Hello,

We supply teaching kits to primary and lower secondary schools. We need a wheeled STEM robot car kit that pupils build, program and later take apart for other projects. We expect to sell 20,000 a year.

A pair of pupils should build it in a 45-minute lesson with hand tools and no soldering. It must fit a storage tray 230 mm long, 170 mm wide and 150 mm high, and weigh under 800 g. It will carry brick models of up to 200 g.

On classroom floors it should reach 0.6 m/s, cross a 2 mm mat edge, and turn right round inside a maze lane 350 mm wide. It must follow a dark line 20 mm wide, notice obstacles ahead, respond to light, sound and a hand remote, and show short messages that a group can read from two metres. Pupils program it by USB type B cable or wirelessly.

Schools already own protected 18650 cells (18.5 mm diameter, 69 mm long, 2,600 mAh) and separate chargers. Please use those at 7.4 V nominal. Allow an average draw of 8 W and a running time of two hours.

It has to join our existing range: M4 screws on an 8 and 16 mm grid, toy-brick pegs of 4.8 mm at 8 mm pitch, sensor cables with four-pole RJ11 plugs (5 V and one data wire), and plug-in modules with two rows of five pins at 2.54 mm, the rows 12.7 mm apart.

Pupils will put cells in backwards, hold the wheels still, and connect USB with the battery on. None of that may damage it. It will also fall off 700 mm desks.

Our manufacturer makes toys and teaching aids. It has machining, woodworking, moulding, sheet metal, printing and electronics assembly under one roof, and regular suppliers for castings, powder metal, springs, rubber, motors and standard hardware.

Regards

**Design reasoning**

**What the classroom asks of the drive**

I plan on a car of 700 g. With 200 g of bricks it weighs 8.8 N. The hardest moment for the drive is a 2 mm mat edge. With 68 mm tyres the edge lies √(34² − 32²) = 11.5 mm ahead of the axle. If the driven wheels carried the whole weight, they would need 8.8 × 11.5 = 101 N mm between them. The other cases are 0.6 m/s on the flat, a held wheel, and a fall with 0.7 × 9.81 × 0.7 = 4.8 J.

**Turning inside a 350 mm lane**

A car with steered front wheels looks familiar. On a 120 mm wheelbase with 30° of lock, though, its rear axle runs on a radius of 120 / tan 30° = 208 mm, which is already too wide. Four driven wheels would turn on the spot, but they scrub sideways and need more motors or gears. I choose two driven rear wheels, steered by their difference in speed, with a caster under the nose. The car then pivots about the middle of its axle. The farthest points are the rims of the distance sensor's cans, 151 mm away, so it sweeps a circle of 302 mm.

**A frame that becomes something else**

A moulded chassis suits 20,000 a year but can only ever be this car. A single folded tub has fewer screws, but it buries the gearboxes and cannot be rebuilt. I use two flat side plates, 100 mm apart, joined by four identical folded beams. Both carry the M4 grid.

The sheet is 2 mm 5052-H32 aluminium. The frame holds about 71 cm³ of it, or 0.19 kg. Steel of the same thickness would weigh 0.56 kg and break the mass limit. Acrylic is light but cracks in falls.

Two millimetres of soft sheet gives an M4 screw only half a diameter of thread, and pupils will tighten these screws again and again. Nine sintered steel nut bars behind the beams' flanges give 4 mm instead. A peg holds each bar until its screws are in.

**Wheels: speed against pull**

A 130-size motor runs at 11,500 rpm on 6 V. A reduction of 120 to 1 would leave 96 rpm, or 0.34 m/s, which is too slow. I use four stages: 24/10, 34/10, 28/16 and 34/10, together 48.6 to 1. That gives 237 rpm and 0.84 m/s unloaded.

I take the wheel's stall torque as 0.08 N m and its steady rating as 0.03 N m. Two wheels give 160 N mm at stall against the 101 needed. The steady 60 would not do it, so the edge is crossed on short-term torque.

All spur stages share two axes 11 mm apart, so one steel pin and the output shaft carry every gear but the motor's pinion. At stall the last wheel's teeth see 80 / 8.5 = 9.4 N. On a 2.3 mm face that is 9.4 / (2.3 × 0.5 × 0.4) = 20 MPa, which acetal takes. The mating 10-tooth PA6 pinion, at a form factor of 0.2, sees about 41 MPa, close to the yield of moist PA6. Its fatigue must be worked out before release, and both faces widened if it falls short. Acetal gears mesh with PA6 gears, so like does not run on like at the teeth.

**A caster that shares its place with the line sensor**

The line sensor belongs at the nose, and so does the caster. The fork therefore hangs from a 686 ball bearing on the lower front beam, and its neck passes through the sensor board. The roller is 16 mm in diameter, and its top stays 0.2 mm lower than the heads of the screws that hold the board. A 20 mm roller would hit the board, whose underside is 18.4 mm above the floor.

Climbing 2 mm takes a push of 0.88 times the caster's load. Even with 40% of the weight on it, that is 3.1 N, against 160 / 34 = 4.7 N from the wheels at stall. The tyres then need a grip of 3.1 / 5.3 = 0.59.

The two reflex sensors sit 15 mm apart, so both can look down on a 20 mm line. They hang 11.4 mm above the floor.

**Where the cells go**

Low in the belly would be best for balance. But each gearbox is 19 mm thick, which leaves 62 mm between them, too little for a 69 mm cell set across. Set lengthwise the cells would fit, but pupils would have to reach them from below, between the side plates. So the cells lie across the sloping tail, above the gearboxes, where they lift out from outside. A lid slides out sideways, and a tab lifts the first cell out for charging.

Shoulders beside each plus contact leave a 7.8 mm gap. The 6.6 mm button passes, and the flat end of a reversed cell does not.

**Electronics as roof, windscreen and grille**

The controller sits on top, where pupils can reach its plugs. It has four RJ11 jacks, one of them spare, and six module bays, three of them filled. Its clear cover has eight 4.8 mm peg holes. A small liquid crystal panel is hard to read at two metres, so I use 7 × 21 LEDs at 3.7 mm pitch, which make letters about 22 mm high.

Each motor bridge limits its current to 1.2 A, and a resettable fuse opens if a wheel stays held. USB feeds only the logic, through a diode, so it cannot drive the motors or meet the battery.

**Shapes that suit the tools**

40,000 side plates and 80,000 beams a year justify press tools. The side plate is pierced and blanked flat. The beam's flange holes start 3.9 mm from the web's outer face, just inside the end of the bend at 4 mm. They are therefore pierced after folding.

The cases, gearbox halves and hubs are moulded in ABS, and the clear and smoked covers in PC. They all need draft. The hub has a relief for the gate stub on the output shaft's end. The other gates are not in the model yet and must keep off thrust faces and sliding edges. Tyres are pressed in natural rubber.

Motors, the bearing, connectors, inserts and screws are bought, and the cells are the schools' own type.

**Wiring and building**

Three sensor cables loop under the controller into the body. Two pairs of motor leads rise to screw plugs at the rear, and one battery lead ends in a barrel plug. None crosses a moving joint.

1. The factory closes the gearboxes, solders the motor leads and sets the inserts. Pupils bolt the gearboxes to the side plates.
2. The beams, display and battery case are screwed to one plate, and then the other plate goes on. This takes 24 equal screws.
3. The distance sensor, controller base, main board and modules follow.
4. The cover snaps on, the cables are plugged into the controller, and the wheels are pushed on with one screw each.

Each wheel comes off again with that one screw.

**Check against the brief**

- Tray size: met, 199 × 150.5 × 134.5 mm.
- Mass: met on estimate, 700 g. The first build must be weighed.
- Speed: met by calculation. Drag of 5% of the loaded weight takes 9% off, leaving 0.76 m/s at 6 V. With the pack nearly flat and half a volt lost on the way, it is about 0.69 m/s.
- Mat edge: met by calculation for torque, on short-term torque only. Tyre grip is to be tested.
- Lane: met, 302 mm.
- Running time: met with new cells, 7.4 × 2.6 / 8 = 2.4 h. The schools' own cells must still hold 83% of their capacity; they should be measured and weaker ones replaced.
- Screws, cables, modules and USB: met, with M4 at 8 and 16 mm, four-pole RJ11, two rows of five pins 12.7 mm apart and a type B socket. Pegs: met in size and pitch; their grip in the holes is to be tested.
- Reversed cells: the shoulders keep them off the plus contact; whether forcing one in bends the other contact is to be tested. Held wheels and USB with the battery on: to be tested.
- Line following, the other sensors and the wireless link: to be tested.
- Reading at two metres, the 45-minute build and desk falls: to be tested.
- 200 g of bricks: met for torque. Balance needs a slower ramp and is to be tested.

Balance is the main weak spot. High, rearward cells mean that the nose lifts above roughly 0.33 g, an estimate still to be tested. Full stall thrust gives 4.7 / 0.7 = 6.7 m/s², twice that. The software must ramp the motors over 0.3 s, which gives 0.84 / 0.3 = 2.8 m/s², or 0.29 g. Bricks on the roof lower the limit. With the car's centre of mass taken as 60 mm up, 200 g centred at 160 mm, about 25 mm above the cover and 24 mm ahead of the axle, brings it to about 0.25 g. A loaded car therefore needs a slower ramp: 0.4 s gives 0.21 g.

There are no wheel encoders, so straight running depends on matched motors. The idler gear turns on the output gear's spindle, acetal on acetal, and its wear must be tested before release. If it wears too fast, the idler needs a bush of another material.

design.py (build123d, millimetres) builds the pieces and their assembly, and ends with product, the parts list, where each made piece names the folder of its shop programs. Its other words: bodies: what moves as one, the first standing still; joins: how the copies of a body hold; joints: a tree, each at 0 in the pose drawn; after: joints that move first; holds_by: the pair that keeps a setting, or hand, or load; stops: copies that meet at the end of a range; couples: gears, screws, belts and cables; rolls: how it runs on the floor; cables: drawn only; order: each copy with the way it comes from, and how far; show: about six seconds of the product at work; comes_out: pulls right out; along: threaded on before the wire is fixed; limbs: a latch, tab or flap that bends as part of its piece; yearly: how many are made in a year; spec: the ratings, loads, sizes and flows of such a product; drives: what moves each axis. Part 1 of 3:

FILE: design.py
"""Two-wheel STEM robot car. x across, y toward the tail, z up; the origin is on the floor under the axle."""
from functools import cache
from math import acos, cos, degrees, pi, radians, sin, sqrt, tan

from build123d import *


CUT, KEEP = Mode.SUBTRACT, Mode.INTERSECT
SIDES = (1, -1)
FOOTED = (Align.CENTER, Align.CENTER, Align.MIN)

# Kit grid, M4
GRID, SHEET, INNER = 16, 2, 50
M4, M4_CLEAR, BIG_HOLE, HEAD_FLATS, KIT_LONG = 4, 4.2, 8, 7, 8
INSERT_D, INSERT_BOSS, LONG_INSERT, SHORT_INSERT = 5, 9, 6, 4  # M4 heat-set inserts
CLINCH_HOLE, CLINCH_BODY, CLINCH_SHANK = 5.4, (7.9, 2), 0.9  # M4 self-clinching nut
BOARD = 1.6
PILOT, SCREW_CLEAR = 1.8, 2.4  # for 2.2 mm tapping screws
LEAD_IN = 0.3

# Side plate, as (y, z) of the car
AXLE = 34
NOSE, TAIL, SILL, BONNET_TOP, ROOF_TOP, EDGE = -134, 41, 20, 64, 96, 6
BONNET_Y, ROOF_Y, CONTROLLER_Y = -120, -56, -16
SCREEN_AT, SCREEN_SLOPE, SCREEN_EDGE = (-79.5, 72.5), 50, 8
BATTERY_AT, BATTERY_SLOPE = (28, 72), 123
WINDOW = [(8, 80), (-62, 80), (-75, 64.5), (-65, 53), (-44, 53), (-47, 60), (-61, 60), (-65.5, 65), (-56.5, 76), (5, 76)]
WINDOW_R, GILLS, GILL_Z, GILL = 1, (-37, -28), 56.5, (8, 4, 65)  # a gill's length, width and slant

# Cross beam; the open corners let its flanges fold
BEAM_WIDE, BEAM_HIGH, BEND_R, BEAM_SLOTS, CORNER_GAP = 30, 11, 2, (24, 40), 0.5
BAR, BAR_PEG = (23.6, 7.6, 4), (4.3, 1.8)  # nut bar behind a flange

# Wheel
TRACK, TYRE_WIDE, TYRE_LIP, TYRE_BORE, RIM_R, RIM_WALL = 132.5, 18, 2.3, 26.5, 30.2, 1.8
LUGS, TREAD_DEEP, GROOVE, ZIGZAG, TYRE_STRETCH = 40, 1.7, 1.8, 3.2, 0.025
SPOKES, SPOKE, WEB, WEB_Z, SPOKE_RIB = 5, 6, 2, 2.5, (1.2, 4)
HUB_D, HUB_GAP, HUB_FLOOR, HUB_GRIP = 8.4, 0.8, 2, 0.06
WHEEL_PILOT, WHEEL_CLEAR = 1.35, 1.9  # for a 1.7 mm tapping screw
GATE_RELIEF = (4.8, 1.4, 0.5)  # in the hub's seat, for the gate's stub on the shaft's end

# TT gearbox, 70 x 22 mm: x from the output shaft toward the motor, z along the shaft
BOX_END, BOX_FRONT, BOX_HALF, BOX_THICK, BOX_WALL, NECK_END, NECK_FLAT = -11.3, 26.6, 11.4, 9.5, 1.4, 37.5, 8.5
PIN_X, MOUNT_X, MOUNT_Y, LUG_X, TAB_X, CLOSER, DOWEL = 11, 20.5, 8.75, 32, -13.8, (23.3, 5), (-8.4, 8.5)
SHAFT_D, SHAFT_FLATS, FLATS_FROM, SHAFT_END, SPINDLE_D, PIN_D = 5.4, 3.7, 10.7, 19.5, 4, 2
SHAFT_PLAY, SPINDLE_PLAY, PIN_PLAY = 0.15, 0.12, 0.1  # small enough for module 0.5 to keep a contact ratio over 1.1
KNURL = 2.08  # the motor shaft's knurl swells to 2.2 and cuts into the pinion
MODULE, BACKLASH, SHIFT = 0.5, 0.08, 0.25
PINION_T, CROWN_T, WHEEL_T, IDLER_T, CLUSTER_T = 10, 24, 34, 16, 28  # 48.6 to 1
CROWN_Z, IDLER_Z, CLUSTER_Z, OUTPUT_Z = (-4.5, -3.3, 3.3), (-1.6, 0.9, 5.4), (3.4, 5, 7.8), (5.5, 7.8)
PINION_X, PINION_LONG = 16.3, 4.8
CAN_D, CAN_FLATS, CAN_LONG, CAN_TAIL, TAG_Y = 20, 15, 25, 2, 7.5  # 130 motor frame
STRAP_WIDE, STRAP_THICK = 10, 1

# Caster: it swivels in the chin beam's middle hole, and its roller passes under the line sensor
CASTER_Y, TRAIL, ROLLER_D, ROLLER_WIDE, ROLLER_RECESS = BONNET_Y, 7, 16, 7, 0.4
BEARING, INNER_RING, BEARING_LIFT = (6, 13, 5), 8.2, 0.4  # ball bearing 686
CASTER_HIGH, CASTER_WALL, CASTER_EAR = 7, 1.7, GRID / sqrt(2)
LINE_UNDER, FORK_TOP = SILL - BOARD, SILL + SHEET + BEARING_LIFT
FORK_HALF, FORK_WALL, FORK_NOSE, FORK_NECK, NECK_LONG, STEM_PILOT = 5.5, 1.8, -4, 7.2, 4.8, 2.3

# Controller base: z from the side plates' top edge
BASE_WALL, BASE_HIGH, DECK, BAND, ARCH, ARCH_HIGH, FOOT_Y, SHELF = 2, 13, 10, 38.8, 27, 5, 45.2, 8
SKIRT_DEEP, SKIRT_TOP, SKIRT_END = 11, 27, 15
MAIN_SIZE, MAIN_TOP = (100, 68), 17
MAIN_SCREWS = [(-46.5, -21.6), (46.8, -19.8), (-46.5, 13), (39, 10.8)]
MAIN_POSTS = [(6, 12.4), (-4.85, -31.5), (20.6, -27), (-30, -21), (-18.7, 30.5), (14.2, 30.5), (5.5, -11)]

# Controller cover: z from its rim
COVER, COVER_R, COVER_WALL, COVER_DRAFT = (108.4, 78), 8, 1.8, 2
COVER_DECK, COVER_PANEL, SHOULDER, DECK_HALF = 23.5, 25.5, 17.5, 44.5
WELL_FLOOR, WELL_X, WELL_Y, JACK_DECK, PORT_Y = 13, 37.4, -20.8, 17.3, 26.3
LOUVRES, LOUVRE_PITCH, VENTS, VENT_PITCH = 10, 7, 8, 4.8
BRICK, BRICK_HOLE = 8, 4.8  # toy brick studs
FLUTE, BEAD, BUTTON_WINDOW = 0.6, 1.2, (38, 51, -21.4, -36)
CLIP_WIDE, BARB, BARB_X, BARB_WIDE = 35, 0.8, 12.5, 6

# Connectors: legs as (x, y), with the leg's and the hole's diameter
PITCH, FINE = 2.54, 2
JACK = (10.2, 13.5, 14.5)  # RJ11 4P4C, on the 5301 hole pattern
PORT, PORT_PITCH = (16, 10.2, 8.5), 3.96
USB, INLET, INLET_AXIS = (12, 16.3, 11), (9, 14.4, 11), 6.5  # USB type B; barrel jack 5.5 x 2.1, PJ-102A pattern
REFLEX, PACK = (10.2, 5.8, 7), (7.4, 5.8, 7)  # TCRT5000 reflex sensor; two-pole XH header, 2.5 mm
SWITCH, KNOB_TRAVEL, BUTTON_TRAVEL = (12.8, 6, 6.4), 3, 0.3
SOCKET_HIGH, SPACER = {PITCH: 8.5, FINE: 4.3}, {PITCH: 2.5, FINE: 2}
STRIPS = {"3": (3, PITCH), "5": (5, PITCH), "8": (8, PITCH), "6": (6, FINE), "13": (13, FINE)}
LEGS = {
    "jack": ([(-1.9, 10.15), (-0.63, 12.69), (0.63, 10.15), (1.9, 12.69)], 0.5, 0.9),
    "port": ([((k - 1.5) * PORT_PITCH, 8.8) for k in range(4)], 1, 1.3),
    "usb": ([(1.25, 15), (-1.25, 15), (-1.25, 13), (1.25, 13)], 0.6, 0.9),
    "inlet": ([(0, 13.7), (0, 7.7), (4.7, 10.7)], 1.2, 1.6),
    "switch": ([(-4.7, 4.8), (0, 4.8), (4.7, 4.8)], 1, 1.3),
    "button": ([(-2.25, 3.25), (-2.25, -3.25), (2.25, 3.25), (2.25, -3.25)], 0.6, 1),
    "can": ([(-5, 0), (5, 0)], 0.9, 1.2),
    "reflex": ([(-2.75, 1.27), (-2.75, -1.27), (2.75, -1.27), (2.75, 1.27)], 0.6, 1),
    "pack": ([(-1.25, 0), (1.25, 0)], 0.64, 1),
    "contact": ([(0, 0)], 1.2, 1.5),
    **{kind: ([((k - (n - 1) / 2) * p, 0) for k in range(n)], 0.6 if p == PITCH else 0.5, 1 if p == PITCH else 0.8) for kind, (n, p) in STRIPS.items()},
}
# plastic posts, and the USB shell's two soldered legs
PEGS = {"jack": ([(-3.75, 3.8), (3.75, 3.8)], 2.7, 3.2), "reflex": ([(0, -1.9), (0, 1.9)], 2, 2.5), "usb": ([(-6.02, 10.3), (6.02, 10.3)], 1.8, 2.3)}

# Main board: (x, y, turn) of each connector; a mouth faces -y before the turn
FRONT, REAR = -MAIN_SIZE[1] / 2, MAIN_SIZE[1] / 2
PORT_X, JACK_X = [-27 + 16.5 * k for k in range(5)], [-23.6 + 12.5 * k for k in range(4)]
BAYS = [(-41.3, -12), (-41.3, 2.3), *[(x, 16.4) for x in PORT_X[1:]]]  # P1 to P6
BAY_SIZE, BAY_ROWS = (15.2, 12.7), [(-2.5 * PITCH, 0, 90), (2.5 * PITCH, 0, 90)]
PROCESSOR_AT, PROCESSOR_SIZE = (5.4, -5.3), (32.4, 28.2)
PROCESSOR = {"13": [(0, 12.6, 0), (0, -12.6, 0)], "6": [(-14.7, 0, 90), (14.7, 0, 90)]}
POWER_LAMP = (-43.5, -26.6)
RADIO_AT, RADIO_SIZE = (39.5, -5), (20.8, 25.7)
RADIO = {"3": [(-8.4, -0.6, 90), (8.4, -0.6, 90), (0, -11.2, 0)]}


def shifted(places, at):
    return [(x + at[0], y + at[1], turn) for x, y, turn in places]


MAIN = {
    "jack": [(x, FRONT, 0) for x in JACK_X],
    "port": [(x, REAR, 180) for x in PORT_X],
    "usb": [(29, FRONT, 0)],
    "inlet": [(-41, REAR + 0.8, 180)],
    "switch": [(-37.6, FRONT, 0)],
    "button": [(43.2, -26.3, 0)],
    "5": [*[p for bay in BAYS for p in shifted(BAY_ROWS, bay)], (-25.6, 12.2, 0), (-25.6, -17.9, 0)],
    "8": [(-13.4, -6.4, 90), (23.8, -6.4, 90)],
    "3": shifted(RADIO["3"], RADIO_AT),
    **{kind: shifted(places, PROCESSOR_AT) for kind, places in PROCESSOR.items()},
}

# Ultrasonic board, about the middle between its cans; line sensor, about its front screw holes
SONAR_Z, SONAR_SIZE, SONAR_TAB, CAN_PITCH, SONAR_CAN = 40.8, (100, 22), (26, 10), 39.5, (16, 12)  # its lower edge bears on the chin beam
SONAR = {"can": [(s * CAN_PITCH / 2, 0, 0) for s in SIDES]}
SONAR_HOLES = [(s * GRID / 2, BONNET_TOP - EDGE - SONAR_Z) for s in SIDES]
SONAR_JACK = (6.75, -1.5, 90)
LINE_Y, LINE_SIZE, LINE_NOSE = BONNET_Y - GRID / 2, (24, 55), -21
LINE_HOLES = [(s * GRID / 2, y) for s in SIDES for y in (0, GRID)]
LINE_JACK, LINE_BORE, LINE_BORE_D = (0, 36.8, 180), (0, GRID / 2), 8.4  # the caster's neck passes through
LINE_EYES = {"reflex": [(s * 7.5, LINE_NOSE + 8.2, 90) for s in SIDES]}

# Display: x across, y up the slope, z out of the screen, from the middle of its side screws
MATRIX, LED_PITCH, DISPLAY_SIZE, DISPLAY_TAB, DISPLAY_BOSS, DISPLAY_TOP = (21, 7), 3.7, (87, 30.5), (94, 6), 44, 0.4
SCREEN_WALL, SCREEN_BACK, BEZEL, SCREEN_TOP, SCREEN_FOOT, VISOR, VISOR_PAD = 1.8, -5.5, 6.5, 18.3, -16.6, 9.6, 1.5
DISPLAY_JACK = (22, 1.5 * LED_PITCH, 90)

# Battery case: x across, y down the slope, z out of the lid, from its middle side screw
CASE_HALF, CASE_FLOOR, CASE_RIM, CASE_WALL, END_WALL = 21.8, -8, 10.3, 1.6, 2
LID_TOP, LID_FLAT, LID_SEAT, LID_FLANGE, LID_SEAM, TONGUE = 16, 14.5, 7.7, 1.2, 33.3, 5.6
BACK_HOLES = [(s * 1.5 * GRID, 0) for s in SIDES]
# protected 18650 cells: the button top and each cell's own circuit add 4 mm to the bare cell's 65
CELL_D, CELL_LONG, CELL_TIP, CELL_X, CELL_Y = 18.5, 69, (6.6, 1.6), -41.5, 9.4
CASE_BED = CASE_FLOOR + CASE_WALL
CELL_Z = CASE_BED + CELL_D / 2
CRADLE_X = (CELL_X + 12, CELL_X + CELL_LONG - 12)  # ribs between and beside the cells
CHEEK_THICK, CHEEK_PLAY, CHEEK_LEAD = 1.2, 0.2, 3
KEY_GAP, KEY_WIDE, KEY_PLAY, KEY_TOP = 7.8, 1.4, 0.4, 9.5  # shoulders beside each plus contact admit only the button
RIBBON_X, RIBBON, RIBBON_FOOT, RIBBON_SUNK = -6, (10, 0.2), 16.4, 0.25  # the tab that lifts a cell out
POLE_MARK = (5, 1.2, 0.3)
LID_LUGS, LID_LUG = (-19, 3, 24), (7, 1.1)
DETENT, DETENT_FLANK, CATCH_TURN, SLIT_END, CASE_SCREWS = 0.9, 55, 5, -2.4, (-GRID, 0)
LEAD_HOLE, LEAD_D, RELIEF_LONG = (38.5, -14.5, 4), 3, 6
GUARD_AT, GUARD_SIZE, GUARD_SCREW, GUARD_HEADER = (36.6, 0, -1.9), (10, 24), (0.7, 0), (1.9, -7.4, 270)  # the board under the cap
CAP_SCREW_WELL = 2
STRIP, CONTACT_WIDE, CONTACT_R, DIVIDER, DIVIDER_TOP = 0.25, 7, 1, 2.4, 12.6
CONTACT_GAP = DIVIDER - 0.1  # the contact grips the divider
CONTACT_BACK, CONTACT_KNEE, CONTACT_JOG, LEAF_LONG, TIP_LONG = 6.5, 2.2, 2.2, 9.7, 1.8
# free, a leaf stands 0.8 further out (4.6 N); 0.5 further in, its tip meets the divider before it can set
LEAF_ANGLE, TIP_ANGLE, LEAF_FREE = 6, 14, 5


# ---------------------------------------------------------------- sketches
def outline(points, radius=0, plane=Plane.XY):
    """A polygon on a plane; a third number rounds that corner alone."""
    if sum(a[0] * b[1] - a[1] * b[0] for a, b in zip(points, points[1:] + points[:1])) < 0:
        points = points[::-1]
    with BuildSketch(plane) as s:
        Polygon(*[p[:2] for p in points], align=None)
        for x, y, *own in points:
            if r := own[0] if own else radius:
                fillet(s.vertices().sort_by_distance((x, y, 0))[0], r)
    return s.sketch


def panel(z, wide, long, radius=0, at=(0, 0)):
    with BuildSketch(Plane.XY.offset(z)) as s:
        with Locations(at):
            RectangleRounded(wide, long, radius) if radius else Rectangle(wide, long)
    return s.sketch


def span(z, x0, x1, y0, y1, radius=0):
    return panel(z, abs(x1 - x0), abs(y1 - y0), radius, ((x0 + x1) / 2, (y0 + y1) / 2))


def discs(z, d, points=((0, 0),), plane=Plane.XY):
    with BuildSketch(plane.offset(z)) as s:
        with Locations(*points):
            Circle(d / 2)
    return s.sketch


def flatted(z, d, flats, plane=Plane.XY):
    with BuildSketch(plane.offset(z)) as s:
        Circle(d / 2)
        Rectangle(2 * d, flats, mode=KEEP)
    return s.sketch


def hexagons(z, flats, points=((0, 0),), turn=0):
    with BuildSketch(Plane.XY.offset(z)) as s:
        with Locations(*points):
            RegularPolygon(flats / 2, 6, major_radius=False, rotation=turn)
    return s.sketch


def lead_in(z, d, way=1, points=((0, 0),)):
    """The cone that eases a bore's mouth; the bore runs from z toward way."""
    with BuildPart() as p:
        extrude(discs(z, d + 2 * LEAD_IN, points), way * (LEAD_IN + 0.1), taper=45)
    return p.part


def polar(r, angle):
    return r * cos(radians(angle)), r * sin(radians(angle))


def along(at, slope, up, out=0):
    """The point so far up a slope from at, and so far to its left."""
    return tuple(a + u + o for a, u, o in zip(at, polar(up, slope), polar(out, slope + 90)))


def turned(points, places):
    return [along((x, y), turn, *p) for x, y, turn in places for p in points]


def lean(high, angle):
    return high * tan(radians(angle))


def mirrored(half):
    return half + [(-p[0], *p[1:]) for p in half[::-1]]


def involute(angle):
    return tan(angle) - angle


def gear(z, teeth, shift=0, phase=0):
    """Involute teeth of 20 degrees; phase in pitches from +x."""
    pitch, alpha = MODULE * teeth / 2, radians(20)
    base, tip, root = pitch * cos(alpha), pitch + MODULE * (1 + shift), pitch - MODULE * (1.25 - shift)
    thick = MODULE * (pi / 2 + 2 * shift * tan(alpha)) - BACKLASH
    start = max(base, root)
    flank = [(r, degrees(thick / 2 / pitch + involute(alpha) - involute(acos(base / r)))) for r in (start, 0.6 * start + 0.4 * tip, tip)]
    with BuildSketch(Plane.XY.offset(z)) as s:
        with BuildLine():
            for k in range(teeth):
                middle, foot = (k + phase) * 360 / teeth, flank[0][1]
                for way in SIDES:
                    ThreePointArc(*[polar(r, middle + way * a) for r, a in flank])
                    if start > root:
                        Line(polar(root, middle + way * foot), polar(start, middle + way * foot))
                Line(polar(tip, middle - flank[2][1]), polar(tip, middle + flank[2][1]))
                Line(polar(root, middle + foot), polar(root, middle + 360 / teeth - foot))
        make_face()
    return s.sketch


# ---------------------------------------------------------------- frame
def plate_corners():
    def on_slope(at, slope, out, z):
        y0, z0 = along(at, slope, 0, out)
        return y0 + (z - z0) / tan(radians(slope)), z

    y0, z0 = along(BATTERY_AT, BATTERY_SLOPE, 0, -EDGE)
    knee = (TAIL, z0 + (TAIL - y0) * tan(radians(BATTERY_SLOPE)))
    corners = [(NOSE, SILL), (TAIL, SILL), knee, on_slope(BATTERY_AT, BATTERY_SLOPE, -EDGE, ROOF_TOP),
               on_slope(SCREEN_AT, SCREEN_SLOPE, SCREEN_EDGE, ROOF_TOP), on_slope(SCREEN_AT, SCREEN_SLOPE, SCREEN_EDGE, BONNET_TOP), (NOSE, BONNET_TOP)]
    return [(y, z - AXLE, 4) for y, z in corners]


def plate_holes():
    """(y, z, diameter), about the axle."""
    grid = [(k * GRID, row * GRID / 2, BIG_HOLE if row == 0 and k in (-7, -5, -2, 0) else M4_CLEAR) for k in range(-8, 2) if k != -1 for row in (-1, 0, 1)]
    screws = [(k * GRID, BONNET_TOP - EDGE) for k in range(-8, -5)] + [(k * GRID, ROOF_TOP - EDGE) for k in range(-4, 1) if k * GRID != CONTROLLER_Y]
    screws += [along(SCREEN_AT, SCREEN_SLOPE, s * GRID / 2) for s in SIDES] + [along(BATTERY_AT, BATTERY_SLOPE, k * GRID) for k in (-1, 0, 1)]
    screws += [(TAIL - EDGE, AXLE + s * GRID / 2) for s in SIDES] + [(-PIN_X, AXLE)]
    others = [(-MOUNT_X, s * MOUNT_Y, 3.4) for s in SIDES] + [(CONTROLLER_Y, ROOF_TOP - EDGE - AXLE, CLINCH_HOLE)]
    return grid + [(y, z - AXLE, M4_CLEAR) for y, z in screws] + others


def gill_centres():
    return [(y, GILL_Z - AXLE) for y in GILLS]


def make_side_plate():
    with BuildPart() as p:
        with BuildSketch():
            add(outline(plate_corners()))
            add(outline([(y, z - AXLE) for y, z in WINDOW], WINDOW_R), mode=CUT)
            for y, z, d in plate_holes():
                with Locations((y, z)):
                    Circle(d / 2, mode=CUT)
            with Locations(*gill_centres()):
                SlotOverall(*GILL[:2], rotation=GILL[2], mode=CUT)
        extrude(amount=SHEET)
    return p.part


def channel(half, high, plane):
    """A U of sheet, open toward +z."""
    with BuildSketch(plane) as s:
        add(outline([(-half, high, 0), (-half, 0), (half, 0), (half, high, 0)], BEND_R + SHEET))
        add(outline([(SHEET - half, high, 0), (SHEET - half, SHEET), (half - SHEET, SHEET), (half - SHEET, high, 0)], BEND_R), mode=CUT)
    return s.sketch


BEAM_BIG = [(k * GRID, 0) for k in range(-2, 3)]
BEAM_SMALL = [(a * GRID / 2, b * GRID / 2) for a in SIDES for b in SIDES]
FLANGE_HOLES, BAR_HOLES = (-GRID / 2, 0, GRID / 2), [(s * GRID / 2, 0) for s in SIDES]


def make_cross_beam():
    """A folded tray; its web lies on z = 0."""
    half, zone = BEAM_WIDE / 2, BEND_R + SHEET
    with BuildPart() as p:
        extrude(channel(half, BEAM_HIGH, Plane.YZ), INNER - zone, both=True)
        extrude(channel(INNER, BEAM_HIGH, Plane.XZ), half - zone, both=True)
        for s in SIDES:
            extrude(span(zone, CORNER_GAP - INNER, INNER - CORNER_GAP, s * half, s * (half - SHEET)), BEAM_HIGH - zone)
            extrude(span(zone, s * INNER, s * (INNER - SHEET), SHEET + CORNER_GAP - half, half - SHEET - CORNER_GAP), BEAM_HIGH - zone)
        extrude(discs(0, BIG_HOLE, BEAM_BIG), SHEET, mode=CUT)
        extrude(discs(0, M4_CLEAR, BEAM_SMALL), SHEET, mode=CUT)
        slots = [s * x for x in BEAM_SLOTS for s in SIDES]
        for x in slots:
            for s in SIDES:
                extrude(span(0, x - M4_CLEAR / 2, x + M4_CLEAR / 2, s * GRID / 2, s * half), EDGE, mode=CUT)
        extrude(discs(0, M4_CLEAR, [(x, s * GRID / 2) for x in slots for s in SIDES]), SHEET, mode=CUT)
        extrude(discs(0, M4_CLEAR, [(x, EDGE) for x in slots], Plane.XZ), half, both=True, mode=CUT)
        extrude(discs(0, M4_CLEAR, [(x, EDGE) for x in FLANGE_HOLES], Plane.XZ), half, both=True, mode=CUT)
        extrude(discs(0, M4_CLEAR, [(y, EDGE) for y in FLANGE_HOLES], Plane.YZ), INNER, both=True, mode=CUT)
    return p.part


def bar_section():
    """Its edges clear the inside of the beam's bend, and its side lies along the web, which keeps it from turning."""
    return mirrored([(BAR[1] / 2 - 1.4, 0), (BAR[1] / 2 - 0.2, 1.2), (BAR[1] / 2, 1.2), (BAR[1] / 2, BAR[2])])


def make_nut_bar():
    """Two M4 threads behind a flange; z = 0 lies on the flange. The peg keeps it there until the screws are in."""
    with BuildPart() as p:
        extrude(outline(bar_section(), plane=Plane.YZ), BAR[0] / 2, both=True)
        extrude(panel(0, *BAR[:2], 1.5), BAR[2], mode=KEEP)
        extrude(discs(0, BAR_PEG[0]), LEAD_IN - BAR_PEG[1])
        extrude(discs(LEAD_IN - BAR_PEG[1], BAR_PEG[0] - 0.3), -LEAD_IN, taper=45)
        extrude(discs(0, M4, BAR_HOLES), BAR[2], mode=CUT)
    return p.part


# ---------------------------------------------------------------- wheels
RIM_HALF = TYRE_WIDE / 2 - TYRE_LIP
HUB_END, HUB_SEAT = INNER + SHEET + HUB_GAP - TRACK / 2, INNER - BOX_THICK + SHAFT_END - TRACK / 2


def make_tyre():
    half = TYRE_WIDE / 2
    side = [(RIM_R * (1 - TYRE_STRETCH), RIM_HALF, 0.3), (TYRE_BORE, RIM_HALF, 0.3), (TYRE_BORE, half - 0.4, 0.6),
            (AXLE - 3.2, half, 2), (AXLE - 1, half - 1.7, 1), (AXLE, half / 4, 0)]
    zigzag = [(half * k / 3, ZIGZAG / 2 * way) for k, way in ((-3.2, 1.2), (-1, -1), (1, 1), (3.2, -1.2))]
    groove = [(z, y + GROOVE / 2) for z, y in zigzag] + [(z, y - GROOVE / 2) for z, y in zigzag[::-1]]
    with BuildPart() as p:
        revolve(outline(side + [(r, -z, f) for r, z, f in side[::-1]], plane=Plane.XZ), Axis.Z)
        cut = extrude(outline(groove, plane=Plane((AXLE - TREAD_DEEP, 0, 0), x_dir=(0, 0, 1), z_dir=(1, 0, 0))), 2 * TREAD_DEEP, mode=Mode.PRIVATE)
        with PolarLocations(0, LUGS):
            add(cut, mode=CUT)
    return p.part


def make_wheel_hub():
    """z points away from the car. The bore is a push fit on a TT shaft, 5.4 mm with flats 3.7 mm apart, and follows its draft."""
    slope, top, boss, inner = lean(RIM_HALF, 1), WEB_Z + WEB, HUB_D / 2, RIM_R - RIM_WALL
    tight = HUB_GRIP + 2 * lean(SHAFT_END - FLATS_FROM - (HUB_SEAT - HUB_END), 0.6)
    section = [(0, HUB_END), (boss - 0.2, HUB_END), (boss, WEB_Z), (inner, WEB_Z), (inner + slope, -RIM_HALF), (RIM_R - slope, -RIM_HALF), (RIM_R, WEB_Z),
               (RIM_R - slope, RIM_HALF), (inner + slope, RIM_HALF), (inner, top), (boss + 1, top), (boss + 0.2, RIM_HALF),
               (2.6, RIM_HALF), (2.4, HUB_SEAT + HUB_FLOOR), (0, HUB_SEAT + HUB_FLOOR)]
    with BuildPart() as p:
        revolve(outline(section, plane=Plane.XZ), Axis.Z)
        with BuildSketch(Plane.XY.offset(WEB_Z)) as windows:
            Circle(inner - 2.5)
            Circle(boss + 4, mode=CUT)
            with PolarLocations(RIM_R / 2, SPOKES):
                Rectangle(RIM_R, SPOKE, mode=CUT)
            fillet(windows.vertices(), 1.5)
        extrude(amount=WEB, mode=CUT)
        rib = extrude(span(WEB_Z, boss - 0.6, inner + 0.6, -SPOKE_RIB[0] / 2, SPOKE_RIB[0] / 2), -SPOKE_RIB[1], taper=1, mode=Mode.PRIVATE)
        with PolarLocations(0, SPOKES):
            add(rib)
        extrude(flatted(HUB_END, SHAFT_D - tight, SHAFT_FLATS - tight), HUB_SEAT - HUB_END, taper=0.6, mode=CUT)
        extrude(flatted(HUB_END, SHAFT_D + 2 * LEAD_IN, SHAFT_FLATS + 2 * LEAD_IN), LEAD_IN + 0.15, taper=45, mode=CUT)
        extrude(panel(HUB_SEAT, *GATE_RELIEF[:2]), GATE_RELIEF[2], mode=CUT)
        extrude(discs(HUB_SEAT, WHEEL_CLEAR), HUB_FLOOR, mode=CUT)
    return p.part


# ---------------------------------------------------------------- gearbox
ROOM = BOX_THICK - BOX_WALL
CLOSERS, MOUNTS, DOWELS = ([(x, s * y) for s in SIDES] for x, y in (CLOSER, (MOUNT_X, MOUNT_Y), DOWEL))
LUG, LUG_TOP, HEAD_WELL = (3.2, 5), NECK_FLAT + 0.9, 2
JOURNAL_D = SHAFT_D + 0.08


def spindle_bore(z):
    """The bore that runs at this height on the drafted spindle."""
    return SPINDLE_D - 2 * lean(OUTPUT_Z[0] - z, 0.6) + SPINDLE_PLAY


@cache
def gearbox_room():
    """What a half encloses: the gear chamber and the motor's cradle."""
    r, wall = BOX_HALF - BOX_WALL, PIN_X + 7
    half = [(BOX_END + BOX_WALL, r, r - 1), (wall, r, 1), (wall, 3.6, 0), (PINION_X + PINION_LONG + 0.4, 3.6, 0),
            (PINION_X + PINION_LONG + 0.4, 2.2, 0), (BOX_FRONT - 2, 2.2, 0)]
    with BuildPart() as p:
        extrude(outline(half + [(x, -y, f) for x, y, f in half[::-1]]), ROOM, taper=0.6)
        extrude(discs(BOX_FRONT - 2.1, 6.1, plane=Plane.YZ), 2.1)
        cradle = extrude(flatted(BOX_FRONT - 0.2, CAN_D + 0.1, CAN_FLATS + 0.1, Plane.YZ), NECK_END - BOX_FRONT + 0.2, mode=Mode.PRIVATE)
        add(cradle & extrude(outline([(BOX_FRONT - 0.09, 0), (NECK_END, 0), (NECK_END, ROOM), (BOX_FRONT, ROOM)], plane=Plane.XZ),
                             BOX_HALF, both=True, mode=Mode.PRIVATE))
        split(bisect_by=Plane.XY)
    return p.part


@cache
def gearbox_shell():
    """What both halves share; the joint face lies on z = 0."""
    with BuildPart() as p:
        extrude(outline([(BOX_END, -BOX_HALF, 4.5), (BOX_FRONT, -BOX_HALF), (BOX_FRONT, BOX_HALF), (BOX_END, BOX_HALF, 4.5)]), BOX_THICK, taper=0.6)
        extrude(flatted(BOX_FRONT - 0.5, 2 * BOX_HALF - 0.4, 2 * NECK_FLAT, Plane.YZ), NECK_END - BOX_FRONT + 0.5)
        split(bisect_by=Plane.XY)
        extrude(span(0, TAB_X - 2.5, BOX_END + 1, -2.5, 2.5, 0.5), 1.3)
        extrude(outline([(LUG_X - LUG[0] / 2, NECK_FLAT), (LUG_X + LUG[0] / 2, NECK_FLAT), (LUG_X - 0.4, LUG_TOP), (LUG_X - LUG[0] / 2, LUG_TOP)],
                        plane=Plane.XZ), LUG[1] / 2, both=True)
        add(gearbox_room(), mode=CUT)
        extrude(discs(0, 2.8, [(TAB_X, 0)]), 2, mode=CUT)
        extrude(discs(0, 3.4, MOUNTS), BOX_THICK, taper=0.6, mode=CUT)
        extrude(discs(0, 1.6, [(BOX_FRONT - 2.3, s * MOUNT_Y) for s in SIDES]), 6, taper=0.6, mode=CUT)
    return p.part


def make_gearbox_front():
    """The half toward the side plate, with the shaft's bearing and the locating peg."""
    with BuildPart() as p:
        add(gearbox_shell())
        extrude(discs(BOX_THICK, 7.6), 0.8)
        extrude(discs(BOX_THICK, 4, [(PIN_X, 0)]), 1.9)
        extrude(discs(ROOM, JOURNAL_D + SHAFT_PLAY), 4, mode=CUT)
        extrude(discs(ROOM, PIN_D + 0.05, [(PIN_X, 0)]), 2.1, mode=CUT)
        add([lead_in(ROOM, JOURNAL_D + SHAFT_PLAY), lead_in(ROOM, PIN_D, points=[(PIN_X, 0)]), lead_in(0, 1.5, points=DOWELS)], mode=CUT)
        extrude(discs(0, SCREW_CLEAR + 0.05, CLOSERS), BOX_THICK, taper=0.6, mode=CUT)
        extrude(discs(BOX_THICK, 4.5, CLOSERS), -HEAD_WELL, mode=CUT)
        extrude(discs(0, 1.7, DOWELS), 3, taper=0.6, mode=CUT)
    return p.part


def make_gearbox_back():
    """The inner half, with the posts that carry the idler and the crown gear."""
    with BuildPart() as p:
        add(gearbox_shell())
        for x, foot, top, d in ((0, ROOM, 0.1 - IDLER_Z[0], 6.8), (PIN_X, ROOM, 0.1 - CROWN_Z[0], 4.8)):
            with Locations((x, 0, top)):
                Cone(d / 2 - 0.1, d / 2, foot - top, align=FOOTED)
        extrude(discs(0, spindle_bore(0)), BOX_THICK, taper=0.6, mode=CUT)
        extrude(discs(0, PIN_D - 0.03, [(PIN_X, 0)]), ROOM, mode=CUT)
        add([lead_in(0.1 - IDLER_Z[0], SPINDLE_D), lead_in(0.1 - CROWN_Z[0], PIN_D, points=[(PIN_X, 0)])], mode=CUT)
        extrude(discs(0, PILOT + 0.05, CLOSERS), 7, taper=0.6, mode=CUT)
        extrude(discs(0, 1.6, DOWELS), -2)
    return p.part


def make_output_gear():
    low, high = OUTPUT_Z
    with BuildPart() as p:
        extrude(gear(low, WHEEL_T, -SHIFT), high - low)
        extrude(discs(low, SPINDLE_D), -low - BOX_THICK, taper=0.6)
        extrude(discs(high, JOURNAL_D), FLATS_FROM - high, taper=0.6)
        extrude(flatted(FLATS_FROM, SHAFT_D, SHAFT_FLATS), SHAFT_END - FLATS_FROM, taper=0.6)
        ends = p.faces().sort_by(Axis.Z)
        chamfer(ends[0].edges() + ends[-1].edges(), LEAD_IN)
        extrude(discs(SHAFT_END, WHEEL_PILOT + 0.05), -8.5, taper=0.6, mode=CUT)
        extrude(discs(-BOX_THICK, 1.8), 12, taper=0.6, mode=CUT)
    return p.part


def make_cluster_gear():
    low, step, high = CLUSTER_Z
    with BuildPart() as p:
        extrude(gear(low, CLUSTER_T), step - low)
        extrude(gear(step, PINION_T, SHIFT, 0.5), high - step)
        add(lead_in(low, PIN_D + PIN_PLAY), mode=CUT)
        extrude(discs(low, PIN_D + PIN_PLAY), high - low, mode=CUT)
    return p.part


def make_idler_gear():
    low, step, high = IDLER_Z
    with BuildPart() as p:
        extrude(gear(low, WHEEL_T, -SHIFT), step - low)
        extrude(gear(step, IDLER_T, 0, 0.5), high - step)
        add(lead_in(low, spindle_bore(low)), mode=CUT)
        extrude(discs(high, spindle_bore(high)), low - high, taper=0.6, mode=CUT)
    return p.part


CROWN_RING, CROWN_TIP = (5.9, 6.8), -2.2


def crown_gap(radius):
    """The gap that the motor pinion needs at this radius of the crown: a rack's, at its own pressure angle."""
    pitch, rolling = MODULE * PINION_T / 2, radius * PINION_T / CROWN_T
    alpha = acos(pitch * cos(radians(20)) / rolling)
    thick = MODULE * (pi / 2 + 2 * SHIFT * tan(radians(20)))
    half = rolling * (thick / 2 / pitch + involute(radians(20)) - involute(alpha)) + BACKLASH / 4
    return outline(mirrored([(max(half + (z + rolling) * tan(alpha), 0.05), z) for z in (CROWN_Z[1] + 0.05, CROWN_TIP + 0.02)]), plane=Plane.YZ.offset(radius))


def make_crown_gear():
    low, face, high = CROWN_Z
    inner, outer = CROWN_RING
    with BuildPart() as p:
        revolve(outline([(0, low), (outer, low), (outer, CROWN_TIP), (inner, CROWN_TIP), (inner, face), (0, face)], plane=Plane.XZ), Axis.Z)
        gap = loft([crown_gap(inner - 0.1), crown_gap(outer + 0.05)], ruled=True, mode=Mode.PRIVATE)
        with PolarLocations(0, CROWN_T):
            add(gap, mode=CUT)
        extrude(gear(face, PINION_T, SHIFT, 0.5), high - face)
        add(lead_in(low, PIN_D + PIN_PLAY), mode=CUT)
        extrude(discs(low, PIN_D + PIN_PLAY), high - low, mode=CUT)
    return p.part


def make_motor_pinion():
    with BuildPart() as p:
        extrude(gear(0, PINION_T, SHIFT), PINION_LONG)
        extrude(discs(0, PIN_D - 0.02), PINION_LONG, mode=CUT)
        add(lead_in(0, PIN_D - 0.02), mode=CUT)
    return p.part


STRAP_TIP, STRAP_SEAT = LUG_X - 4, BOX_FRONT + CAN_LONG + CAN_TAIL


def strap_room():
    return outline([(STRAP_TIP, -NECK_FLAT - 0.1), (STRAP_SEAT, 0.13 - NECK_FLAT, 3), (STRAP_SEAT, NECK_FLAT - 0.13, 3), (STRAP_TIP, NECK_FLAT + 0.1)],
                   plane=Plane.XZ)


def make_motor_strap():
    back, half = STRAP_SEAT + STRAP_THICK, BOX_THICK - 0.02
    with BuildPart() as p:
        extrude(outline([(STRAP_TIP, -half), (back, -half, 4), (back, half, 4), (STRAP_TIP, half)], plane=Plane.XZ), STRAP_WIDE / 2, both=True)
        extrude(strap_room(), STRAP_WIDE, both=True, mode=CUT)
        extrude(span(0, LUG_X - LUG[0] / 2 - 0.2, LUG_X + 3, -LUG[1] / 2 - 0.3, LUG[1] / 2 + 0.3), BOX_THICK, both=True, mode=CUT)
        extrude(discs(STRAP_SEAT, 3, plane=Plane.YZ), STRAP_THICK, mode=CUT)
    return p.part


def make_motor():
    with BuildPart() as p:
        extrude(flatted(0, CAN_D, CAN_FLATS), -CAN_LONG)
        extrude(discs(0, 6), 1.6)
        extrude(discs(-CAN_LONG, 10), -CAN_TAIL)
        for s in SIDES:
            extrude(panel(-CAN_LONG, 0.4, 2, at=(s * TAG_Y, 0)), -3)
        extrude(discs(1.6, PIN_D + 0.06), -CAN_LONG - 2.6, mode=CUT)
        extrude(discs(-3, 13), 7 - CAN_LONG, mode=CUT)
    return p.part


def make_motor_rotor():
    with BuildPart() as p:
        extrude(discs(9.5, PIN_D), -CAN_LONG - 10.4)
        with BuildSketch(Plane.XY.offset(9)):
            with PolarLocations(KNURL / 2 - 0.15, 12):
                RegularPolygon(0.15, 4)
        extrude(amount=-3)
        extrude(discs(-3.1, 4), 7.2 - CAN_LONG)
        extrude(discs(-5, 12.4), -11)
    return p.part


# ---------------------------------------------------------------- caster
CASTER_HOLES, CASTER_TURN = [(s * CASTER_EAR, 0) for s in SIDES], 45  # two opposite small holes of the beam
SEAT_TOP, CASTER_FOOT = BEARING_LIFT + BEARING[2], 1.2


def make_caster_base():
    """Stands on the chin beam's web. The bearing is pressed in from below, against a lip on its outer ring."""
    flat = BEAM_WIDE / 2 - BEND_R - SHEET
    with BuildPart() as p:
        with BuildSketch():
            SlotCenterToCenter(2 * CASTER_EAR, INSERT_BOSS)
            Circle(BEARING[1] / 2 + CASTER_WALL)
        extrude(amount=CASTER_HIGH, taper=1)
        # the ears clear the beam's bends
        clear = mirrored([(flat, 0), (flat + BEND_R, CASTER_FOOT), (flat + BEND_R, CASTER_HIGH)])
        extrude(outline(clear, plane=Plane.YZ.rotated((0, 0, -CASTER_TURN))), BEAM_WIDE, both=True, mode=KEEP)
        extrude(discs(0, BEARING[1] + 0.02), SEAT_TOP, taper=0.6, mode=CUT)  # it grips by its draft, 0.09 at the lip
        extrude(discs(SEAT_TOP, BEARING[1] - 2.4), CASTER_HIGH - SEAT_TOP, mode=CUT)
        add(lead_in(0, BEARING[1]), mode=CUT)
        extrude(discs(0, INSERT_D, CASTER_HOLES), CASTER_HIGH, taper=0.55, mode=CUT)
    return p.part


ROLLER_DROP = FORK_TOP - ROLLER_D / 2
CHEEK_TOP = [(FORK_NECK / 2, NECK_LONG), (TRAIL + 3.3, ROLLER_DROP - 1)]


def make_caster_fork():
    """z points down from the shoulder under the bearing's inner ring; the roller trails toward +y."""
    crown, foot = NECK_LONG + FORK_WALL, ROLLER_DROP + 3.2
    cheek = [(FORK_NOSE, NECK_LONG), *CHEEK_TOP, (TRAIL + 3.2, foot, 3), (TRAIL - 2, foot, 3), (FORK_NOSE + 0.1, crown + 4)]
    with BuildPart() as p:
        extrude(outline(cheek, plane=Plane.YZ), FORK_HALF, both=True)
        add(fork_gap(), mode=CUT)
        extrude(discs(0, FORK_NECK - 0.1), NECK_LONG, taper=-0.6)
        extrude(discs(0, BEARING[0] - 0.03), 0.2 - BEARING[2])
        chamfer(p.faces().sort_by(Axis.Z)[0].edges(), LEAD_IN)
        extrude(discs(-BEARING[2], STEM_PILOT + 0.1), BEARING[2] + crown, taper=0.6, mode=CUT)
        extrude(discs(0, PIN_D + 0.1, [(TRAIL, ROLLER_DROP)], Plane.YZ), FORK_HALF, both=True, mode=CUT)
    return p.part


def fork_gap():
    """The roller's room: between the cheeks, under the crown and behind the front wall."""
    crown, half = NECK_LONG + FORK_WALL, FORK_HALF - FORK_WALL
    side = [(FORK_NOSE + FORK_WALL + 0.1, crown), (FORK_NECK / 2 + 0.1, crown), (FORK_NECK / 2 + 0.1, 0), (2 * TRAIL, 0), (2 * TRAIL, FORK_TOP),
            (FORK_NOSE + FORK_WALL - 0.1, FORK_TOP)]
    with BuildPart() as p:
        extrude(outline(mirrored([(half - 0.17, 0), (half + 0.07, FORK_TOP)]), plane=Plane.XZ), 2 * TRAIL, both=True)
        extrude(outline(side, plane=Plane.YZ), FORK_HALF, both=True, mode=KEEP)
    return p.part


def make_caster_roller():
    r, half = ROLLER_D / 2, ROLLER_WIDE / 2
    side = [(PIN_D / 2 + 0.1, half), (2.4, half), (2.6, 1), (r - 2.3, 1), (r - 2.1, half - ROLLER_RECESS), (r - 0.4, half - ROLLER_RECESS, 0.8)]
    with BuildPart() as p:
        revolve(outline(side + [(r, 0)] + [(v[0], -v[1], *v[2:]) for v in side[::-1]], plane=Plane.XZ), Axis.Z)
    return p.part


# ---------------------------------------------------------------- controller case
BASE_HALF = INNER + SHEET + BASE_WALL
SKIRT = [(-SKIRT_TOP, 0), (-SKIRT_END, -SKIRT_DEEP, 3), (SKIRT_END, -SKIRT_DEEP, 3), (SKIRT_TOP, 0)]
SKIRT_HOLES = [(k * GRID / 2, -EDGE) for k in (-1, 0, 1)]
ARCH_SHAPE = mirrored([(ARCH, 0), (ARCH - 4, DECK)])


@cache
def base_body(w):
    """The base's outside for w = 0, and the room under it for w = its wall."""
    top = DECK if w else BASE_HIGH
    f, rise = top / BASE_HIGH, lean(1, 1)
    with BuildPart() as p:
        loft([panel(0, 2 * (BASE_HALF - w), 2 * (FOOT_Y - 1.15 * w), 8 - w),
              panel(top, 2 * (BASE_HALF - w - 0.5 * f), 2 * (FOOT_Y - 1.15 * w - (FOOT_Y - BAND - 0.5) * f), 8 - w)], ruled=True)
        for s in SIDES:
            loft([span(z, -43 - w - 2 * rise * z, 43 + w + 2 * rise * z, s * (BAND - w + (DECK - z) * rise), s * 60) for z in (-1, BASE_HIGH + 1)],
                 ruled=True, mode=CUT)
        for a in SIDES:
            for b in SIDES:
                foot = [(26.5 + 0.8 * w, BAND - 2.5 - w), (32.5 + 0.6 * w, FOOT_Y + 0.3 - w),
                        (46.5 - 0.6 * w, FOOT_Y + 0.3 - w), (50.5 - 0.8 * w, BAND - 2.5 - w)]
                extrude(outline([(a * x, b * y) for x, y in foot]), SHELF - w, taper=10)
    return p.part


def make_controller_base():
    tray = (MAIN_SIZE[0] + 0.6, MAIN_SIZE[1] + 0.6)
    floor, seat = DECK + BASE_WALL, MAIN_TOP - BOARD
    with BuildPart() as p:
        add(base_body(0))
        add(base_body(BASE_WALL), mode=CUT)
        extrude(outline(ARCH_SHAPE, plane=Plane.XZ), 60, both=True, mode=CUT)
        extrude(panel(BASE_HIGH, COVER[0] - 2 * COVER_WALL - 0.5, COVER[1] - 2 * COVER_WALL - 0.5, COVER_R - COVER_WALL - 0.2),
                MAIN_TOP - BASE_HIGH, taper=COVER_DRAFT)
        extrude(panel(floor, *tray, 4.3), MAIN_TOP - floor, taper=-1, mode=CUT)
        for s in SIDES:
            # valance between the feet, skirt over the side plate, and ribs that stand on the plate
            extrude(outline([(s * (BAND - 3.4), DECK), (s * (BAND - 1.8), DECK), (s * (BAND - 2), ARCH_HIGH), (s * (BAND - 3.2), ARCH_HIGH)],
                            plane=Plane.YZ), ARCH - 5, both=True)
            extrude(outline(SKIRT, plane=Plane.YZ.offset(s * BASE_HALF)), -s * BASE_WALL)
            for y in (-22, 22):
                extrude(span(DECK, s * (INNER - 2), s * (INNER + SHEET + 0.6), y - 0.7, y + 0.7), -DECK, taper=0.6)
        extrude(outline(mirrored([(INNER + SHEET + 0.12, -SKIRT_DEEP - 1), (INNER + SHEET, 0)]), plane=Plane.XZ), SKIRT_TOP, both=True, mode=CUT)
        extrude(discs(0, M4_CLEAR, SKIRT_HOLES, Plane.YZ), BASE_HALF, both=True, mode=CUT)
        extrude(discs(floor, 4.8, MAIN_SCREWS), seat - floor, taper=1)
        extrude(discs(floor, 2, MAIN_POSTS), seat - floor, taper=1)
        extrude(discs(DECK, PILOT, MAIN_SCREWS), seat - DECK, mode=CUT)
    return p.part


@cache
def cover_body(w):
    """The cover's outside for w = 0, and the room in it for w = its wall."""
    wide, long = COVER[0] / 2, COVER[1] / 2
    deck, top, far = COVER_DECK - w, COVER_PANEL - w, 70
    with BuildPart() as p:
        extrude(panel(0, COVER[0] - 2 * w, COVER[1] - 2 * w, COVER_R - w), deck, taper=COVER_DRAFT)
        for s in SIDES:
            shoulder = [(DECK_HALF - 0.3 * w, deck), (wide + 1 - 0.3 * w, SHOULDER - w - 1), (far, SHOULDER), (far, far), (DECK_HALF - 0.3 * w, far)]
            extrude(outline([(s * x, z) for x, z in shoulder], plane=Plane.XZ), far, both=True, mode=CUT)
        loft([span(z, -x, x, -long + 4, y, r) for z, x, y, r in ((deck, 40.5 - 0.3 * w, 11.8 - 0.3 * w, 12), (top, 37 - 0.3 * w, 8.3 - 0.3 * w, 8.5))],
             ruled=True)
        extrude(outline([(-29 + 0.45 * w, top + 1), (-long - 1 + 0.45 * w, 14 - w), (-far, 14), (-far, top + 1)], plane=Plane.YZ), far, both=True, mode=CUT)
        extrude(outline([(22.3 - 0.7 * w, deck + 1), (PORT_Y - 1.7 - 0.7 * w, JACK_DECK - w, 1 + w), (far, JACK_DECK - w), (far, deck + 1)], plane=Plane.YZ),
                far, both=True, mode=CUT)
        for s in SIDES:
            extrude(span(WELL_FLOOR - w, s * (WELL_X - w), s * far, WELL_Y + w, -far, 3 + w), 15, taper=-1.5, mode=CUT)
    return p.part


RIM_HIGH = MAIN_TOP - BASE_HIGH


def cover_notches():
    """Open toward the rim: (x0, x1, side, height) for the switch, the USB socket and the power plug."""
    (knob, *_), (usb, *_), (inlet, *_) = MAIN["switch"][0], MAIN["usb"][0], MAIN["inlet"][0]
    return [(knob - 4, knob + 4, -1, RIM_HIGH + 5.6), (usb - 6.4, usb + 6.4, -1, RIM_HIGH + USB[2] + 0.6),
            (inlet - 4.4, inlet + 4.4, 1, RIM_HIGH + INLET[2] + 0.3)]


def notch(x0, x1, side, high):
    return outline([(x0 - 0.2, 0), (x1 + 0.2, 0), (x1, high, 1), (x0, high, 1)], plane=Plane.XZ.offset(-side * (COVER[1] / 2 - 3.5)))


CATCH, CLIP_FOOT = DECK - BASE_HIGH - 0.25, DECK - BASE_HIGH - 2.8
BEADS = {1: (PORT_X[0] - PORT[0] / 2 - 1, COVER[0] / 2 - COVER_R + 0.5), -1: (JACK_X[0] - JACK[0] / 2 - 4, JACK_X[-1] + JACK[0] / 2 + 3)}

def make_controller_cover():
    long = COVER[1] / 2
    # what lies above the floors of the grooves in the shoulders and in the rear slope
    side_skin = extrude(outline(mirrored([(DECK_HALF, COVER_DECK - FLUTE), (COVER[0] / 2 + 1, SHOULDER - 1 - FLUTE), (COVER[0] / 2 + 1, COVER_PANEL)]),
                                plane=Plane.XZ), long, both=True)
    rear_skin = extrude(outline([(22.3 - FLUTE, COVER_DECK + 1), (24.2 - FLUTE, JACK_DECK + 1.2), (PORT_Y, JACK_DECK + 1.2), (PORT_Y, COVER_DECK + 1)],
                                plane=Plane.YZ), COVER[0], both=True)
    with BuildPart() as p:
        add(cover_body(0))
        add(cover_body(COVER_WALL), mode=CUT)
        # windows for the motor ports and the sensor jacks
        extrude(span(RIM_HIGH, PORT_X[0] - PORT[0] / 2 - 0.15, PORT_X[-1] + PORT[0] / 2 + 0.15, PORT_Y, long + 5), 25, taper=-0.6, mode=CUT)
        for x in JACK_X:
            extrude(span(RIM_HIGH, x - JACK[0] / 2 - 0.2, x + JACK[0] / 2 + 0.2, -23.4, -long - 5), 25, taper=-0.6, mode=CUT)
        for x0, x1, side, high in cover_notches():
            extrude(notch(x0, x1, side, high), 5, dir=(0, side, 0), mode=CUT)
        # a bead stiffens the strip under each row of windows
        for s, (x0, x1) in BEADS.items():
            bead = [(x0, long - 0.6), (x1, long - 0.6), (x1, long), (x1 - 2 * BEAD, long + BEAD), (x0 + 2 * BEAD, long + BEAD), (x0, long)]
            extrude(outline([(x, s * y) for x, y in bead]), RIM_HIGH, taper=0.6)
        # clips that hook under the base's band
        for s in SIDES:
            clip = [(long - 0.6, RIM_HIGH), (long + 1.7, RIM_HIGH), (long + 1.9, CLIP_FOOT), (long + 0.15, CLIP_FOOT), (long + 0.05, 0), (long - 0.6, 0)]
            extrude(outline([(s * y, z) for y, z in clip], plane=Plane.YZ), CLIP_WIDE / 2, both=True)
            for end in SIDES:
                draft = [(CLIP_WIDE / 2 - 0.2, RIM_HIGH), (CLIP_WIDE / 2, CLIP_FOOT), (CLIP_WIDE, CLIP_FOOT), (CLIP_WIDE, RIM_HIGH)]
                extrude(outline([(end * x, z) for x, z in draft], plane=Plane.XZ.offset(-s * long)), 3, dir=(0, s, 0), mode=CUT)
            for x in (-BARB_X, BARB_X):
                barb = [(long + 0.5, CATCH), (BAND - BARB, CATCH), (BAND - BARB, CATCH - 0.5), (long + 0.15, CLIP_FOOT), (long + 0.5, CLIP_FOOT)]
                extrude(outline([(s * y, z) for y, z in barb], plane=Plane.YZ.offset(x)), BARB_WIDE / 2, both=True)
                add(barb_window(x, s), mode=CUT)
        extrude(discs(COVER_DECK - 1, BRICK_HOLE, [((i - 1.5) * BRICK, -(k + 0.5) * BRICK) for i in range(4) for k in range(2)]), 4, mode=CUT)
        x0, x1, y0, y1 = BUTTON_WINDOW
        extrude(outline([(x0, y0), (x1, y0), (x1, y1, 5), (x0, y1)], 2.6, Plane.XY.offset(WELL_FLOOR)), -COVER_WALL, mode=CUT)
        extrude(discs(WELL_FLOOR, 3, [POWER_LAMP]), -COVER_WALL, mode=CUT)
        for k in range(LOUVRES):
            x = (k - LOUVRES / 2) * LOUVRE_PITCH + 1
            extrude(outline([(x - 0.6, 12.6), (x + 1.2, 12.6), (x + 5.8, 23.8), (x + 4, 23.8)], plane=Plane.XY.offset(COVER_DECK - 0.6)),
                    1, taper=-15, mode=CUT)
            # each groove turns back, down the slope to the motor ports
            turn = outline([(x + 4.6, 21), (x + 6.2, 21), (x + 2.8, PORT_Y), (x + 1.2, PORT_Y)], plane=Plane.XY.offset(JACK_DECK))
            add(extrude(turn, COVER_PANEL - JACK_DECK, taper=-1, mode=Mode.PRIVATE) & rear_skin, mode=CUT)
        for s in SIDES:
            for k in range(VENTS):
                y = 1.5 + (k - (VENTS - 1) / 2) * VENT_PITCH
                extrude(span(SHOULDER - 3, s * (DECK_HALF + 0.8), s * 51.4, y - 0.8, y + 0.8), 10, taper=-1, mode=CUT)
                # a flute carries each vent on to the edge
                add(extrude(span(SHOULDER - 3, s * 50, s * COVER[0], y - 0.8, y + 0.8), 10, taper=-1, mode=Mode.PRIVATE) & side_skin, mode=CUT)
    return p.part


def barb_window(x, side):
    """The opening over a barb, through which the mould forms it."""
    long = COVER[1] / 2
    with BuildPart() as p:
        extrude(span(CATCH, x - BARB_WIDE / 2 - 0.1, x + BARB_WIDE / 2 + 0.1, side * (long - COVER_WALL - 0.5), side * (long + 0.2)),
                RIM_HIGH - CATCH + 0.5, taper=-0.6)
    return p.part


# ---------------------------------------------------------------- display
VISOR_SLOPE = 180 - SCREEN_SLOPE  # the visor lies level with the bonnet
VISOR_ROOT = (SCREEN_FOOT, BEZEL)
VISOR_TIP = along(VISOR_ROOT, VISOR_SLOPE, VISOR)
VISOR_UNDER = along(VISOR_ROOT, VISOR_SLOPE, VISOR, SCREEN_WALL)
SCREEN_UNDER = BEZEL - SCREEN_WALL
SCREEN_HOLES = [(s * GRID / 2, 0) for s in SIDES]
SCREEN_KNEE = along(VISOR_ROOT, VISOR_SLOPE, -lean(SCREEN_WALL, SCREEN_SLOPE / 2), SCREEN_WALL)


def screen_pane(w):
    """The raised pane's outside for w = 0, and its hollow for w = the wall."""
    return [panel(z - w, 2 * (x - 0.4 * w), 2 * (y - 0.4 * w), r) for z, x, y, r in ((BEZEL, 48, 16.4, 2.5), (SCREEN_EDGE, 46.8, 15.2, 1.3))]


def insert_boss(side, y, face, root):
    """A boss on an end wall round the screw at (y, 0), out to x = face. Its drafted sides run on to z = root."""
    r, grow, crown = INSERT_BOSS / 2, lean(abs(root) + INSERT_BOSS / 2, 0.6), -INSERT_BOSS / 2 * root / abs(root)
    with BuildPart() as p:
        extrude(outline([(y - r - grow, root), (y + r + grow, root), (y + r, crown, r - 0.5), (y - r, crown, r - 0.5)], plane=Plane.YZ), INNER, both=True)
        extrude(outline([(side * x, z) for x, z in ((face, crown), (face - grow, root), (INNER - 1, root), (INNER - 1, crown))], plane=Plane.XZ),
                2 * GRID, both=True, mode=KEEP)
    return p.part


def make_display_cover():
    lip = [(SCREEN_TOP, SCREEN_UNDER), (SCREEN_TOP, BEZEL, 0.6), VISOR_ROOT, (*VISOR_TIP, 0.6), VISOR_UNDER]
    with BuildPart() as p:
        extrude(outline(lip + [SCREEN_KNEE], plane=Plane.YZ), INNER, both=True)
        loft(screen_pane(0), ruled=True)
        loft(screen_pane(SCREEN_WALL), ruled=True, mode=CUT)
        for s in SIDES:
            end = [(SCREEN_TOP, SCREEN_UNDER), SCREEN_KNEE, VISOR_UNDER, (-19, -1), (-14, SCREEN_BACK, 2), (14, SCREEN_BACK, 2), (14.6, 1.4)]
            wall = [(s * INNER, SCREEN_BACK), (s * (INNER - END_WALL + 0.05), SCREEN_BACK),
                    (s * (INNER - END_WALL - 0.13), VISOR_UNDER[1]), (s * INNER, VISOR_UNDER[1])]
            add(extrude(outline(end, plane=Plane.YZ), INNER, both=True,
                        mode=Mode.PRIVATE) & extrude(outline(wall, plane=Plane.XZ), 30, both=True, mode=Mode.PRIVATE))
        # pad on the visor
        pad = loft([outline(mirrored([(x, SCREEN_FOOT + 1), (x - 3.6, y)]), plane=Plane.XY.offset(z))
                    for z, x, y in ((BEZEL, 13.8, SCREEN_FOOT - 4.2), (BEZEL + 8, 12.8, SCREEN_FOOT - 3.2))], ruled=True, mode=Mode.PRIVATE)
        layer = [along(VISOR_ROOT, VISOR_SLOPE, up, out) for up, out in ((-3, 0.3), (VISOR, 0.3), (VISOR, -VISOR_PAD), (-3, -VISOR_PAD))]
        add(pad & extrude(outline(layer, plane=Plane.YZ), 20, both=True, mode=Mode.PRIVATE))
        # bosses for the inserts and for the board
        for s in SIDES:
            add([insert_boss(s, y, INNER - SHORT_INSERT, BEZEL - 0.1) for y, _ in SCREEN_HOLES])
            extrude(discs(SCREEN_EDGE - 1, 4.8, [(s * DISPLAY_BOSS, 0)]), DISPLAY_TOP - SCREEN_EDGE + 1, taper=1)
            extrude(discs(DISPLAY_TOP, PILOT, [(s * DISPLAY_BOSS, 0)]), 5.5, mode=CUT)
            extrude(discs(s * INNER, INSERT_D, SCREEN_HOLES, Plane.YZ), -s * (SHORT_INSERT + 0.3), mode=CUT)
    return p.part


# ---------------------------------------------------------------- battery
def contact_path(pin):
    """Corners of a contact's inside face, as (x, z) from the divider's top; the cell lies toward +x. A pin steps away from the divider."""
    half = CONTACT_GAP / 2
    touch = along((half, -CONTACT_KNEE), LEAF_ANGLE - 90, LEAF_LONG)
    tail = [(-half - CONTACT_JOG, CONTACT_SEAT - LEG_LONG), (-half - CONTACT_JOG, -CONTACT_BACK - CONTACT_JOG)] if pin else []
    return tail + [(-half, -CONTACT_BACK), (-half, 0), (half, 0), (half, -CONTACT_KNEE), touch, along(touch, -90 - TIP_ANGLE, TIP_LONG)]


def contact_bends(pin):
    """The angle at each corner, from the tail on; a positive one turns toward the inside."""
    return ([45, -45] if pin else []) + [90, 90, -LEAF_ANGLE, LEAF_ANGLE + TIP_ANGLE]


CONTACT_SEAT = GUARD_AT[2] + BOARD - DIVIDER_TOP
CONTACT_REACH = contact_path(False)[-2][0] + STRIP - lean(CONTACT_R, TIP_ANGLE / 2) * sin(radians(LEAF_ANGLE))
DIVIDER_X = (CELL_X - CONTACT_REACH, CELL_X + CELL_LONG + CONTACT_REACH)
CASE_HOLES = [(k * GRID, 0) for k in (-1, 0, 1)]
CASE_INSIDE = CASE_HALF - CASE_WALL
GUARD_BOSS = along(GUARD_AT[:2], 0, *GUARD_SCREW)
GUARD_PINS = [(DIVIDER_X[1] + CONTACT_GAP / 2 + CONTACT_JOG + STRIP / 2 - GUARD_AT[0], s * CELL_Y - GUARD_AT[1], 0) for s in SIDES]
GUARD_PARTS = {"contact": GUARD_PINS, "pack": [GUARD_HEADER]}


def contact_section(pin):
    path, heading = contact_path(pin), 90
    inside, outside = [path[0]], [along(path[0], heading, 0, STRIP)]
    for corner, bend in zip(path[1:], contact_bends(pin)):
        inside.append((*corner, CONTACT_R + STRIP * (bend < 0)))
        outside.append((*along(corner, heading, lean(STRIP, bend / 2), STRIP), CONTACT_R + STRIP * (bend > 0)))
        heading -= bend
    return outline(inside + [path[-1], along(path[-1], heading, 0, STRIP)] + outside[::-1], plane=Plane.XZ)


def make_cell_contact():
    """One leaf; its pin is soldered in the protection board before the board goes into the case."""
    pin = LEGS["contact"][1] / 2
    with BuildPart() as p:
        extrude(contact_section(True), CONTACT_WIDE / 2, both=True)
        for s in SIDES:
            extrude(span(CONTACT_SEAT, -CONTACT_BACK, 0, s * pin, s * CONTACT_WIDE), -LEG_LONG, mode=CUT)
    return p.part
